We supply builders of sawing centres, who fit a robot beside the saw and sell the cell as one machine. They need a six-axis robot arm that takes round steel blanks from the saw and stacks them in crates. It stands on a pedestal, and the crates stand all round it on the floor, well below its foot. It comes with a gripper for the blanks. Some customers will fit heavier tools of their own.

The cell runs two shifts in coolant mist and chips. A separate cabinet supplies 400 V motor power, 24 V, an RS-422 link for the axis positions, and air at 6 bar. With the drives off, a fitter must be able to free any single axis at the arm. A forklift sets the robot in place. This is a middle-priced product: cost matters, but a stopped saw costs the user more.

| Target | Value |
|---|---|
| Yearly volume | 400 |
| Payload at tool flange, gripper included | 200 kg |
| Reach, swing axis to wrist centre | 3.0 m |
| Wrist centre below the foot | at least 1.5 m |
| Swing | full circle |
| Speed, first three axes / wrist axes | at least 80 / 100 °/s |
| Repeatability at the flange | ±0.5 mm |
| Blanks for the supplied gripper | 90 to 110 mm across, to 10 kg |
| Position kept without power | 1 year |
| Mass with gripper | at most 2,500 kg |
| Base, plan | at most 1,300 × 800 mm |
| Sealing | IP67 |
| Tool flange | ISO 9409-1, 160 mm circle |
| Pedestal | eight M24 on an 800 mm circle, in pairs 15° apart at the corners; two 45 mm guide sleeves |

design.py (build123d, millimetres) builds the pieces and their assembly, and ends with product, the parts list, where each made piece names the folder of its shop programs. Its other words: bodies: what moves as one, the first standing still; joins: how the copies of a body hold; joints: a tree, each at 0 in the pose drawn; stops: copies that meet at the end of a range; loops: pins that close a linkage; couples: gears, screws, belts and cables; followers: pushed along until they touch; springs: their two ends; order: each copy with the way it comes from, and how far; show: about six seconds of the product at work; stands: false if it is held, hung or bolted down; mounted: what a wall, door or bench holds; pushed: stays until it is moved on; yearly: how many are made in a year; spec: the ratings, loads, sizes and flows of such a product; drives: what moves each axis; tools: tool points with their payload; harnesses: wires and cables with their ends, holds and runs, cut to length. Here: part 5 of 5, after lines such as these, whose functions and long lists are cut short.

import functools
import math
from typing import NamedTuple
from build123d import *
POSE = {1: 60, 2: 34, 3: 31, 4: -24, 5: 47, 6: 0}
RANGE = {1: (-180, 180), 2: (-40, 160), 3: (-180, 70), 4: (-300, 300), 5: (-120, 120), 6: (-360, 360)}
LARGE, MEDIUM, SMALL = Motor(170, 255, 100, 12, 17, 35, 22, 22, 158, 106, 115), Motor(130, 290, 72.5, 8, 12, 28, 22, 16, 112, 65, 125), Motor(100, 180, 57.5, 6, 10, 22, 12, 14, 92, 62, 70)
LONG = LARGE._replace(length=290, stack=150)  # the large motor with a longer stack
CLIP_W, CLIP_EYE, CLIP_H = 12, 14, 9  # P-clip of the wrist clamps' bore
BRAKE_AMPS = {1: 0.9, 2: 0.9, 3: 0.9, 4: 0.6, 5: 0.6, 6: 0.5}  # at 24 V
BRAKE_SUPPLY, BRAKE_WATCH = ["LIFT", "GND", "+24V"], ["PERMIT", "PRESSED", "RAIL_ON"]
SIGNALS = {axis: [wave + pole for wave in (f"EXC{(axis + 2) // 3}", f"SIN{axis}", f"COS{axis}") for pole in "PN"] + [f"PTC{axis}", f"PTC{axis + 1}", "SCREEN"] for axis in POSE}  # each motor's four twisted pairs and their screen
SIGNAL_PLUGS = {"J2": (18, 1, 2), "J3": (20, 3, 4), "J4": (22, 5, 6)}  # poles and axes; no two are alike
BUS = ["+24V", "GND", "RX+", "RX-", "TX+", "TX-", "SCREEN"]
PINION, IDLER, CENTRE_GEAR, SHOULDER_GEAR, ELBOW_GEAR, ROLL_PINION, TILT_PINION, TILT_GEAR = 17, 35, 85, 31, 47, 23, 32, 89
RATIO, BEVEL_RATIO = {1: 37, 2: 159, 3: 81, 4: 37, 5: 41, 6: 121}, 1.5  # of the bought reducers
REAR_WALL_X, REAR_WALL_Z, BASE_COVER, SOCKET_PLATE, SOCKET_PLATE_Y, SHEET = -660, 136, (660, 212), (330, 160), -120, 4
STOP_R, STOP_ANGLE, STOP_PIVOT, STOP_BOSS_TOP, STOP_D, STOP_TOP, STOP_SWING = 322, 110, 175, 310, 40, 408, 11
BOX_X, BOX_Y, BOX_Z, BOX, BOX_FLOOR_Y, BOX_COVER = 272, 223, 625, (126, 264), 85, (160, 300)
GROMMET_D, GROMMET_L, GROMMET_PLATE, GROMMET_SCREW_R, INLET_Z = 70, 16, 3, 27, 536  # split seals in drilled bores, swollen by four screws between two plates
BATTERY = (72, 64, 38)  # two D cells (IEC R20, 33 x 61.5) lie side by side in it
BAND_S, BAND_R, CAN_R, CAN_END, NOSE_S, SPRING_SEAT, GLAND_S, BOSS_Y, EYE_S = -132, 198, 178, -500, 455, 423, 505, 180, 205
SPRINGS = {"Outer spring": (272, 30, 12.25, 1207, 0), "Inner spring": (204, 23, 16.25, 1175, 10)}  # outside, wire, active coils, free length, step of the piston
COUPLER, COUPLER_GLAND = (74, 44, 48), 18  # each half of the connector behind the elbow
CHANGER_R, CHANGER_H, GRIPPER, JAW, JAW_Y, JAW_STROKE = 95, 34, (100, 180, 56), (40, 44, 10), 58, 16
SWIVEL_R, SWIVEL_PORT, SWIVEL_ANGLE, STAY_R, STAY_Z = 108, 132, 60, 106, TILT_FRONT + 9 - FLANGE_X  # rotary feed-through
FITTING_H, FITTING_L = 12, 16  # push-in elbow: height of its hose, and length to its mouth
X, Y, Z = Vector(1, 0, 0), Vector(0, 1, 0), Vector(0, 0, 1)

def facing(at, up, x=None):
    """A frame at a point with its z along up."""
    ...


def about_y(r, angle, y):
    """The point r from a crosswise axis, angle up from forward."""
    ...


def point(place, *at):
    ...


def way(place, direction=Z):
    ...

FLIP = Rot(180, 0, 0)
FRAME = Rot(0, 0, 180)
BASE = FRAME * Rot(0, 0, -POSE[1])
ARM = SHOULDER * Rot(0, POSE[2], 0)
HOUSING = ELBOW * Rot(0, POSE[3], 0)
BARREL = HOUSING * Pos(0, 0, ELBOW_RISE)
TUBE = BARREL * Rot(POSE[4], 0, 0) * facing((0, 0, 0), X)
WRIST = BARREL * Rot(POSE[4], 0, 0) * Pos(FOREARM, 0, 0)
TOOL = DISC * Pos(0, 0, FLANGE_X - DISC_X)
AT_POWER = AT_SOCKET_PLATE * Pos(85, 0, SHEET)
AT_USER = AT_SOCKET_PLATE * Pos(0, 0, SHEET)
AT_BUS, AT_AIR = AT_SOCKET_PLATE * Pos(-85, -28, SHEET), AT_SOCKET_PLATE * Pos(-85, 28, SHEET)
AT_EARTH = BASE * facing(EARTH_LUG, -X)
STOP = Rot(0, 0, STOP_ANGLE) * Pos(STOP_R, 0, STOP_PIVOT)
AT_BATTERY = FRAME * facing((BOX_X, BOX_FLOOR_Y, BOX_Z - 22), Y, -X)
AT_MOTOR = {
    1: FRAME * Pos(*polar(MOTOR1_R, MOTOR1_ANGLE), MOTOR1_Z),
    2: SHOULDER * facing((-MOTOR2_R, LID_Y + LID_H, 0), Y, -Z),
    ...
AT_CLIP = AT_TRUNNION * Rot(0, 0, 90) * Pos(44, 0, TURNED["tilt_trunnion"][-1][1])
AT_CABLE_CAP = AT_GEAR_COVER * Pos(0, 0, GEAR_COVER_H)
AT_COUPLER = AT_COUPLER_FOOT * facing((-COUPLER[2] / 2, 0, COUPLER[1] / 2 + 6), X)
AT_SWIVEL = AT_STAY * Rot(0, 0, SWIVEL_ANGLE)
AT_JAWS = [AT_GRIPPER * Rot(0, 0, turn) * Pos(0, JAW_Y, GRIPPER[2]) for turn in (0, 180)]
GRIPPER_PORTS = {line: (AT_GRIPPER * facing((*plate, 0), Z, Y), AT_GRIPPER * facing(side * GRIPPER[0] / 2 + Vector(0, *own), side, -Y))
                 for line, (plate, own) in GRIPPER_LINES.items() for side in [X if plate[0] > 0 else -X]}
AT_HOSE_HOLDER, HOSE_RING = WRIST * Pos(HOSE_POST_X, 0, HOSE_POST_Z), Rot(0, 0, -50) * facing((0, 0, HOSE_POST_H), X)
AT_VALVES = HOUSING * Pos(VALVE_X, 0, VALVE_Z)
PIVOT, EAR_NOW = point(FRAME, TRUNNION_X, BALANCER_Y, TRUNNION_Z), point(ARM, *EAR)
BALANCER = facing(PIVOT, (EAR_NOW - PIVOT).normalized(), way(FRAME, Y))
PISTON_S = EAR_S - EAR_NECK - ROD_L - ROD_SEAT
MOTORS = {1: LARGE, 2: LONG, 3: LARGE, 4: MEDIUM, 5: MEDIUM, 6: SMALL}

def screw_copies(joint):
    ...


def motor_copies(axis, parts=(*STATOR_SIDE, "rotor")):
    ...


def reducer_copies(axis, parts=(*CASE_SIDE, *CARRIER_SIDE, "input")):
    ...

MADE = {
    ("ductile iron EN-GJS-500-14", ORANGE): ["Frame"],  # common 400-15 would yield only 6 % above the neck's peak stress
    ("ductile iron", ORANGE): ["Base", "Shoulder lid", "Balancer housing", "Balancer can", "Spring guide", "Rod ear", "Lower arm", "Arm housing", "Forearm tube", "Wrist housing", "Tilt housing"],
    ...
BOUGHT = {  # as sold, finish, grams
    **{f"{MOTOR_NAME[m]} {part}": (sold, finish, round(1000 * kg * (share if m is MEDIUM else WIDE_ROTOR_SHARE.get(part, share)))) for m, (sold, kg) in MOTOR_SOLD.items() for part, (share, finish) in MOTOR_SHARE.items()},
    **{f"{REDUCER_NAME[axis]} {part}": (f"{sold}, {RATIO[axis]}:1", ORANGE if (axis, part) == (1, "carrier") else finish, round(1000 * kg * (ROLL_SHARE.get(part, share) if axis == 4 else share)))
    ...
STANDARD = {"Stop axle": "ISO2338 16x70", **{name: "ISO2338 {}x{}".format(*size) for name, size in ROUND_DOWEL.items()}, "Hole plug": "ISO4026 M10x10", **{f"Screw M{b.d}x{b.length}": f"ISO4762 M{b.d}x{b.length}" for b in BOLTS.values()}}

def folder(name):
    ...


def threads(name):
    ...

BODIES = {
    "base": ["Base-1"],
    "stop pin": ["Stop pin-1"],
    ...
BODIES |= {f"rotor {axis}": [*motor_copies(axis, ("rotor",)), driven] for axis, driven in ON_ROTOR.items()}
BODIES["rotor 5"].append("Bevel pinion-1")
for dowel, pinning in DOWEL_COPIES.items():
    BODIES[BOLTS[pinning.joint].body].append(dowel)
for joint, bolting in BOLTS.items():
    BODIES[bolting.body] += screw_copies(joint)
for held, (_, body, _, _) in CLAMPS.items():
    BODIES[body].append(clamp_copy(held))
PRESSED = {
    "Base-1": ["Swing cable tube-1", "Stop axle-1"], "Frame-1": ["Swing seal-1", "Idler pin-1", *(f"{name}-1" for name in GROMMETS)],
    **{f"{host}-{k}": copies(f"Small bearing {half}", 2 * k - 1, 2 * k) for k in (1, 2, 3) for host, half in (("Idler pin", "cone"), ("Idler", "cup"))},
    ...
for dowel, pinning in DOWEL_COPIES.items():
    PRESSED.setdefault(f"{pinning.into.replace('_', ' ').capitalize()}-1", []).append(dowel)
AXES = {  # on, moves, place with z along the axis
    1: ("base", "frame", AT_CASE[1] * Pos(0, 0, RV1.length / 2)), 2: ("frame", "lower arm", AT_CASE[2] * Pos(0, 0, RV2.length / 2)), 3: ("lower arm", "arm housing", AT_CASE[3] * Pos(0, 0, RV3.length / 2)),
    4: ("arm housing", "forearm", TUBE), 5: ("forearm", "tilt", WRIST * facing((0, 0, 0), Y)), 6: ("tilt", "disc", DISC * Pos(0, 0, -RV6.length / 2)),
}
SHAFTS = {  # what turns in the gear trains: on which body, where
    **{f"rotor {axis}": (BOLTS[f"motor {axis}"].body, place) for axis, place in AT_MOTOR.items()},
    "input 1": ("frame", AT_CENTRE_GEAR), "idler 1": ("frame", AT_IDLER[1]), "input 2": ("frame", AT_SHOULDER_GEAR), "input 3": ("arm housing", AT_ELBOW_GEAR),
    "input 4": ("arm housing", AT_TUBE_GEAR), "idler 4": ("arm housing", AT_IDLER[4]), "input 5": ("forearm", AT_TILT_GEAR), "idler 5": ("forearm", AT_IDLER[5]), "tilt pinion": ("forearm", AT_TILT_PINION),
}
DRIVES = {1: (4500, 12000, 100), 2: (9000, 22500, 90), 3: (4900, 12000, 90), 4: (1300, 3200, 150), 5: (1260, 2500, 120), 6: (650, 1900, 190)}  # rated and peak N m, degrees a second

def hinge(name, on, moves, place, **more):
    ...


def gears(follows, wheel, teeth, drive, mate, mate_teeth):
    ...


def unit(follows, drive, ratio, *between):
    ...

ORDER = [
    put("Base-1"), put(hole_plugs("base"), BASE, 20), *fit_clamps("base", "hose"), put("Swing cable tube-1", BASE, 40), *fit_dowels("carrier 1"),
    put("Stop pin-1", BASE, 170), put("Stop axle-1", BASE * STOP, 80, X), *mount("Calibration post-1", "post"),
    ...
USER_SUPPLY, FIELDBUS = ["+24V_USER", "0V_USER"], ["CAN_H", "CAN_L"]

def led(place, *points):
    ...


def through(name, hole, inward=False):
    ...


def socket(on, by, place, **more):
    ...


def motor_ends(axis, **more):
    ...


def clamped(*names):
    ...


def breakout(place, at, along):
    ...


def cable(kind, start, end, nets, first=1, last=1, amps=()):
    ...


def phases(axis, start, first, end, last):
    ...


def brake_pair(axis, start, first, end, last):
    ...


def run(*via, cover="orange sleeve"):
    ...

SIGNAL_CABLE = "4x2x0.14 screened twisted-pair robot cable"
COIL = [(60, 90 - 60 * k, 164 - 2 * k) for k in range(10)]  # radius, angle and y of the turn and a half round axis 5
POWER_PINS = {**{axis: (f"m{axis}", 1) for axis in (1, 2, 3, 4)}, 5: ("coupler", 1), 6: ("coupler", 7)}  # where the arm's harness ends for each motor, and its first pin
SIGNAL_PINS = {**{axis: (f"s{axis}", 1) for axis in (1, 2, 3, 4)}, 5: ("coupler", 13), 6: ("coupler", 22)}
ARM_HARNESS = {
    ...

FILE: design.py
    "ends": {
        "power": socket("Socket plate-1", "heavy-duty 32", AT_POWER * Pos(0, 0, -SHEET) * FLIP, drawn="Heavy connector-1", amps=40, mm2=6),
        "user": socket("Socket plate-1", "heavy-duty 32", AT_USER * Pos(0, 0, -SHEET) * FLIP, drawn="Heavy connector-2", amps=16, keyed="coding pins"),
        "bus": socket("Socket plate-1", "M23 12", AT_BUS * Pos(0, 0, -12) * FLIP, drawn="Bus connector-1", fitted_in_place=True),
        "earth": {"on": screw_copies("earth")[0], "by": "ring M6", "at": AT_EARTH.position, "out": -Z, "row": way(AT_EARTH)},
        "air": socket("Air inlet-1", "fitting", AT_AIR * Pos(0, 0, -12) * FLIP),
        **{ref: {"board": "Measurement board-1", "ref": ref} for ref in ("J1", *SIGNAL_PLUGS)},
        "lift": {"board": "Brake board-1", "ref": "J1"}, "brakes": {"board": "Brake board-1", "ref": "J2"},
        **motor_ends(1, exit=-Z), **motor_ends(2, exit=way(FRAME, -Y)), **motor_ends(3, exit=way(HOUSING, -Y)), **motor_ends(4),
        "coupler": socket("Arm housing-1", "heavy-duty 32", AT_COUPLER * Pos(0, 0, COUPLER[2] + COUPLER_GLAND), drawn="Elbow socket-1", amps=16),
        "valves": socket("Valve unit-1", "M12 4", AT_VALVES * facing((-80, -38, 40), -Y)),
        "valve air": socket("Valve unit-1", "fitting", AT_VALVES * facing((-50, -38, 40), -Y)),
    },
    "holds": {
        **clamped("base", "hose", "swing", "shoulder", "hub", "window", "elbow", "nose"),
        "deck": breakout(FRAME, (255, -12, 510), (1, -0.6, 0)), "box": breakout(FRAME, (BOX_X, 100, INLET_Z), (0, 1, 0)),
        "drum": breakout(HOUSING, (-186, 12, -40), (0, 1, 0)), "barrel": breakout(BARREL, (-190, -160, 60), (0.4, 0, 1)),
        **{f"fork{axis}": breakout(AT_MOTOR[axis], (128, 0, 95), (0, 0, 1)) for axis in (1, 2, 3)}, "fork4": breakout(AT_MOTOR[4], (0, 0, 470), (0, 0, 1)),
    },
    "runs": [
        run("power", 220, "earth", cover=None), run("power", 410, "base"), *(run(end, length, "base", cover=None) for end, length in (("user", 460), ("bus", 490))),
        run("base", 880, *led(BASE, (-190, 0, 60), (-90, 0, 45), (-15, 0, 110)), *led(FRAME, (0, 0, 220), (-15, 0, 330), (-20, 10, 440), (20, 22, 518), (95, 20, 520)), "swing", cover="orange braid"),
        run("air", 440, "hose", cover=None),
        run("hose", 930, *led(BASE, (-220, -50, 55), (-110, -40, 35), (-20, -30, 100)), *led(FRAME, (10, -25, 250), (-15, -30, 440), (25, -25, 520), (110, -15, 520)), "swing", cover=None),
        run("swing", 74, "deck"), run("deck", 125, *through("Inlet grommet", 0, inward=True), "box"),
        *(run("box", z - 395, *led(FRAME, (x, 165, 580), (x, 170, z)), f"J{k}", cover=None) for k, x, z in ((1, 295, 695), (2, 310, 640), (3, 272, 625), (4, 234, 640))),
        run("box", 215, *led(FRAME, (310, 135, 570)), "lift", cover="tape"), run("box", 215, *led(FRAME, (260, 135, 570)), "brakes", cover="tape"),
        run("box", 280, *through("Outlet grommet", 0), *led(FRAME, (150, 172, 535), (115, 198, 525)), "fork1"),
        run("box", 695, *through("Outlet grommet", 1), *led(FRAME, (140, 220, 505), (190, 280, 490), (340, 295, 440), (490, 340, 445)), "fork2"),
        run("deck", 235, *led(FRAME, (300, -80, 497)), "shoulder"),
        run("shoulder", 725, *led(FRAME, (370, -320, 500), (560, -310, 540), (700, -280, 640)), "hub"),
        run("hub", 700, *led(ARM, (85, -268, 400), (75, -250, 540), (35, -285, 760)), "window"),
        run("window", 700, *led(ARM, (30, -270, 1020), (-5, -205, 1045), (-100, -200, 1100), (-170, -198, 1190), (-185, -182, 1285), (-185, -125, 1338)), "elbow"),
        run("elbow", 62, "drum"),
        run("drum", 385, *led(HOUSING, (-165, 65, -115), (-70, 75, -180), (35, 130, -170)), "fork3"),
        run("drum", 470, *led(HOUSING, (-235, 55, -20), (-265, 0, 25), (-250, -110, 90), (-220, -160, 180)), "barrel"),
        run("barrel", 170, "valves", cover=None), run("barrel", 195, "valve air", cover=None),
        run("barrel", 365, *led(BARREL, (-90, -120, 110), (40, -100, 130), (88, -55, 147)), "nose"),
        run("nose", 510, *led(BARREL, (105, 60, 140), (165, 135, 70), (205, 180, -10), (150, 210, -35), (100, 212, 35)), "fork4"),
        run("drum", 130, "coupler"),
        *(run(f"fork{axis}", {LARGE: 130, LONG: 160, MEDIUM: 115}[MOTORS[axis]], f"{end}{axis}") for axis in (1, 2, 3, 4) for end in "ms"),
    ],
    "wires": [
        *(wire for axis, (end, pin) in POWER_PINS.items() for wire in phases(axis, "power", 4 * axis - 3, end, pin) + brake_pair(axis, "brakes", 2 * axis - 1, end, pin + 4)),
        ["PE", "power.32", "earth", "4 mm2 green-yellow flex 600 V", 0],
        *([net, f"power.{25 + k}", f"lift.{k + 1}", f"1 mm2 {colour} flex", sum(BRAKE_AMPS.values())] for k, (net, colour) in enumerate(zip(BRAKE_SUPPLY, ("red", "blue", "white")))),
        *([net, f"power.{28 + k}", f"lift.{k + 4}", f"0.5 mm2 {colour} flex", 0.01] for k, (net, colour) in enumerate(zip(BRAKE_WATCH, ("violet", "orange", "pink")))),
    ],
    "cables": [
        *(cable(SIGNAL_CABLE, ref, SIGNAL_PINS[axis][0], SIGNALS[axis], 1 + k * poles // 2, SIGNAL_PINS[axis][1]) for ref, (poles, *axes) in SIGNAL_PLUGS.items() for k, axis in enumerate(axes)),
        cable("3x2x0.14 screened twisted-pair robot cable", "bus", "J1", BUS, amps={net: 0.3 for net in BUS[:2]}),
        cable("1x2x0.34 twisted-pair robot cable", "user", "valves", USER_SUPPLY, amps={net: 2 for net in USER_SUPPLY}),
        cable("1x2x0.25 screened twisted-pair robot cable", "user", "valves", FIELDBUS, 3, 3),
        {"kind": "black PU hose 8x6", "d": 8, "from": "air", "to": "valve air"},
    ],
}
WRIST_HARNESS = {
    "name": "Wrist", "after": screw_copies("clip")[0],
    "ends": {"coupler": socket("Elbow socket-1", "heavy-duty 32", AT_COUPLER * FLIP * Pos(0, 0, COUPLER[2] + COUPLER_GLAND), drawn="Elbow plug-1", amps=16, fitted_in_place=True, after="@wrist"), **motor_ends(5), **motor_ends(6)},
    "holds": {
        "cap": clamped("cap")["cap"] | {"after": "@wrist"}, **clamped("neck"),
        "tube": {"tie": "Medium motor cover-2", "at": point(AT_MOTOR[5], MEDIUM.side / 2 + 9, 0, MEDIUM.length + 14), "along": way(WRIST, X)},
        "clip": {"by": "Tilt clip-1", "at": point(AT_CLIP, CLIP_EYE, 0, CLIP_H), "along": way(AT_CLIP, Y)},
    },
    "runs": [
        run("coupler", 120, "cap"),
        run("cap", 1070, *led(AT_CABLE_CAP, (0, 50, 22), (0, 8, -5), (0, 2, -70)), *led(TUBE, (4, -6, -290), (8, -14, -150), (5, -5, 50), (15, 25, 230)), "tube", cover="orange braid"),
        *(run("tube", 400, *led(WRIST, (-800, 60, 30 * side), (-890, 45, 40 * side), (-920, -5, 40 * side), (-880, -40, 30 * side), (-820, -10, 24 * side)), end, cover=cover) for end, side, cover in (("m5", -1, "tape"), ("s5", 1, None))),
        run("tube", 402, *led(WRIST, (-490, 78, 0), (-425, 110, 0), (-385, 134, 0)), "neck"),
        # Under the left cover the cable lies round axis 5 like a clock spring, and only opens and closes as the wrist bends.
        run("neck", 930, *led(WRIST, (-200, 150, 30), (-80, 162, 60), *(about_y(r, angle, y) for r, angle, y in COIL)), "clip"),
        *(run("clip", length, end, cover=None) for end, length in (("m6", 135), ("s6", 225))),
    ],
    "wires": [wire for axis in (5, 6) for end, pin in [POWER_PINS[axis]] for wire in phases(axis, end, pin, f"m{axis}", 1) + brake_pair(axis, end, pin + 4, f"m{axis}", 5)],
    "cables": [cable(SIGNAL_CABLE, "coupler", f"s{axis}", SIGNALS[axis], SIGNAL_PINS[axis][1]) for axis in (5, 6)],
}
BATTERY_LEAD = {
    "name": "Battery lead", "after": "Battery-1",
    "ends": {"pack": socket("Battery-1", "lead", AT_BATTERY * facing((BATTERY[0] / 2, 0, 24), X), pitch=4), "smb": {"board": "Measurement board-1", "ref": "J6"}},
    "runs": [run("pack", 170, *led(FRAME, (218, 118, 640), (220, 128, 710)), "smb", cover="twisted")],
    "wires": [["BATTERY", "pack.1", "smb.1", "AWG24 red", 0.1], ["GND", "pack.2", "smb.2", "AWG24 black", 0.1]],
}
HOSE_PACK = {
    "name": "Hose pack",
    "ends": {"valves": socket("Valve unit-1", "fitting", AT_VALVES * facing((105, 0, 105), X)), "tool": socket("Swivel-1", "fitting", AT_SWIVEL * facing((SWIVEL_PORT, 0, CHANGER_H / 2), X))},
    "holds": {"holder": {"by": "Hose holder-1", "at": (AT_HOSE_HOLDER * HOSE_RING).position, "along": way(AT_HOSE_HOLDER * HOSE_RING)}},
    "runs": [run("valves", 1300, *led(BARREL, (144, 20, 235), (253, 125, 68), (305, 140, -100), (385, 120, -190), (475, 140, -160), (575, 200, -30)), "holder",
                 1550, *led(WRIST, (-340, -110, 240), (-138, -150, 273), (183, -200, 366), (313, -230, 369), (348, -290, 298), (315, -340, 177), (235, -270, 0)), "tool", cover="conduit 26")],
    "cables": [*({"kind": "black PU hose 8x6", "d": 8, "from": "valves", "to": "tool"} for _ in ("grip", "release", "lock", "unlock")),
               cable("4x0.25 robot cable", "valves", "tool", [*USER_SUPPLY, "GRIPPED", "LOCKED"])],
}
GRIPPER_HOSES = [{
    "name": f"{line.capitalize()} hose",
    "ends": {end: socket(f"Air elbow-{2 * k + n}", "fitting", place * facing((FITTING_L, 0, FITTING_H), X)) for n, (end, place) in enumerate(zip(("plate", "gripper"), GRIPPER_PORTS[line]), 1)},
    "runs": [run("plate", length, "gripper", cover=None)],
    "cables": [{"kind": "black PU hose 6x4", "d": 6, "from": "plate", "to": "gripper"}],
} for k, (line, length) in enumerate((("grip", 95), ("release", 72)))]
SENSOR_LEAD = {
    "name": "Sensor lead",
    "ends": {end: socket(on, "M8 4", place * Rot(0, 0, 90), exit=way(place, X)) for end, on, place in zip(("plate", "gripper"), ("Changer plate-1", "Gripper body-1"), GRIPPER_PORTS["sensor"])},
    "runs": [run("plate", 95, "gripper", cover=None)],
    "cables": [{"kind": "3x0.25 robot cable", "from": "plate", "to": "gripper", "cores": [[net, pin, pin, colour, 0.05] for net, pin, colour in (("+24V_USER", "1", "brown"), ("0V_USER", "3", "blue"), ("GRIPPED", "4", "black"))]}],
}

product = {
    "name": "Six-axis shelf robot, 200 kg at 3.0 m, with gripper",
    "yearly": 400,
    "pieces": {
        **{name: {"folder": folder(name), "material": material, "finish": finish} for (material, finish), names in MADE.items() for name in names},
        **{name: {"bought": sold, "finish": finish, "grams": grams, **({"material": "rubber FKM"} if name.endswith("seal") else {}), **threads(name)} for name, (sold, finish, grams) in BOUGHT.items()},
        **{name: {"bought": sold} for name, sold in STANDARD.items()},
    },
    "bodies": BODIES,
    "joins": [[host, guest, "press"] for host, guests in PRESSED.items() for guest in guests],
    "joints": [
        *(hinge(f"axis {axis}", *AXES[axis], range=[end - POSE[axis] for end in RANGE[axis]]) for axis in AXES),
        *(hinge(name, on, name, place) for name, (on, place) in SHAFTS.items()),
        hinge("stop pin", "base", "stop pin", BASE * STOP * facing((0, 0, 0), X), range=[-STOP_SWING, STOP_SWING]),
        hinge("balancer", "frame", "balancer", facing(PIVOT, way(FRAME, Y)), range=[-5, 19]),  # this and the rod follow axis 2, whose dampers end their travel
        {"name": "rod", "type": "slide", "on": "balancer", "moves": "rod", "at": point(BALANCER, 0, 0, GLAND_S), "axis": way(BALANCER), "range": [-45, 325]},
        *({"name": f"jaw {k}", "type": "slide", "on": "disc", "moves": f"jaw {k}", "at": place.position, "axis": way(place, -Y), "range": [0, JAW_STROKE]} for k, place in enumerate(AT_JAWS, 1)),
    ],
    "stops": [*({"joint": "stop pin", "at": end, "between": ["Stop pin-1", "Base-1"]} for end in (-STOP_SWING, STOP_SWING)),
              *({"joint": f"jaw {k}", "at": end, "between": [f"Jaw-{k}", "Gripper body-1"]} for k in (1, 2) for end in (0, JAW_STROKE))],
    "followers": [{"joint": "stop pin", "between": ["Stop pin-1", "Frame-1"], "pushed": True}],
    "loops": [{"between": ["rod", "lower arm"], "at": EAR_NOW, "axis": way(FRAME, Y)}],
    "springs": [{"copy": f"{name}-1", "from": ["rod", point(BALANCER, 0, 0, PISTON_S + step)], "to": ["balancer", point(BALANCER, 0, 0, SPRING_SEAT)]} for name, (*_, step) in SPRINGS.items()],
    "couples": [
        *(unit(f"input {axis}", f"axis {axis}", sign * RATIO[axis], *reducer_copies(axis, ("input", "carrier"))) for axis, sign in ((1, -1), (2, 1), (3, -1), (4, 1), (5, -1))),
        gears("idler 1", "Idler-1", IDLER, "input 1", "Centre gear-1", CENTRE_GEAR), gears("rotor 1", "Motor pinion-1", PINION, "idler 1", "Idler-1", IDLER),
        gears("rotor 2", "Motor pinion-2", PINION, "input 2", "Shoulder gear-1", SHOULDER_GEAR), gears("rotor 3", "Elbow pinion-1", PINION, "input 3", "Elbow gear-1", ELBOW_GEAR),
        gears("idler 4", "Idler-2", IDLER, "input 4", "Tube gear-1", CENTRE_GEAR), gears("rotor 4", "Roll pinion-1", ROLL_PINION, "idler 4", "Idler-2", IDLER),
        gears("idler 5", "Idler-3", IDLER, "input 5", "Tilt gear-1", TILT_GEAR), gears("tilt pinion", "Tilt pinion-1", TILT_PINION, "idler 5", "Idler-3", IDLER),
        unit("rotor 5", "tilt pinion", -BEVEL_RATIO, "Bevel pinion-1", "Bevel wheel-1"), unit("rotor 6", "axis 6", -RATIO[6], *reducer_copies(6, ("input", "carrier"))),
    ],
    "drives": [*({"joint": f"axis {axis}", "by": motor_copies(axis, ("stator", "rotor")), "rated": rated, "peak": peak, "speed": speed, "brake": True} for axis, (rated, peak, speed) in DRIVES.items()),
               *({"joint": f"jaw {k}", "by": ["Gripper body-1", f"Jaw-{k}"], "rated": 800, "peak": 800, "speed": 100} for k in (1, 2))],  # one piston drives both jaws
    "tools": [{"on": "Turning disc-1", "at": TOOL.position, "payload_kg": 200}],
    "harnesses": [WRIST_HARNESS, BATTERY_LEAD, ARM_HARNESS, HOSE_PACK, *GRIPPER_HOSES, SENSOR_LEAD],
    "order": ORDER,
    "show": [
        {"move": {"axis 2": 8, "axis 3": -12, "axis 4": 25, "axis 5": -20, "jaw 1": 14, "jaw 2": 14}, "seconds": 0.8},
        {"move": {"axis 1": -40, "axis 2": -40, "axis 3": -30, "axis 5": 30}, "seconds": 1.2},
        {"move": {"axis 1": -100, "axis 2": 25, "axis 3": -85, "axis 4": 115, "axis 5": -90, "axis 6": 120}, "seconds": 1.8},
        {"move": {"axis 1": -30, "axis 2": -10, "axis 3": -20, "axis 4": 25, "axis 5": 6, "axis 6": -60}, "seconds": 1.5},
        {"move": {**{f"axis {axis}": 0 for axis in AXES}, "jaw 1": 0, "jaw 2": 0}, "seconds": 1},
    ],
    "stands": False,
    "mounted": ["Base-1"],
    # Motors, oil rooms, balancer, board box, forearm and wrist are sealed; the open hollows of base and lower arm hold only sleeved cable and potted sockets.
    "spec": {"grams": 2_266_000, "ip": 67, "mates": [["Turning disc-1", "PCD 160"]]},
}
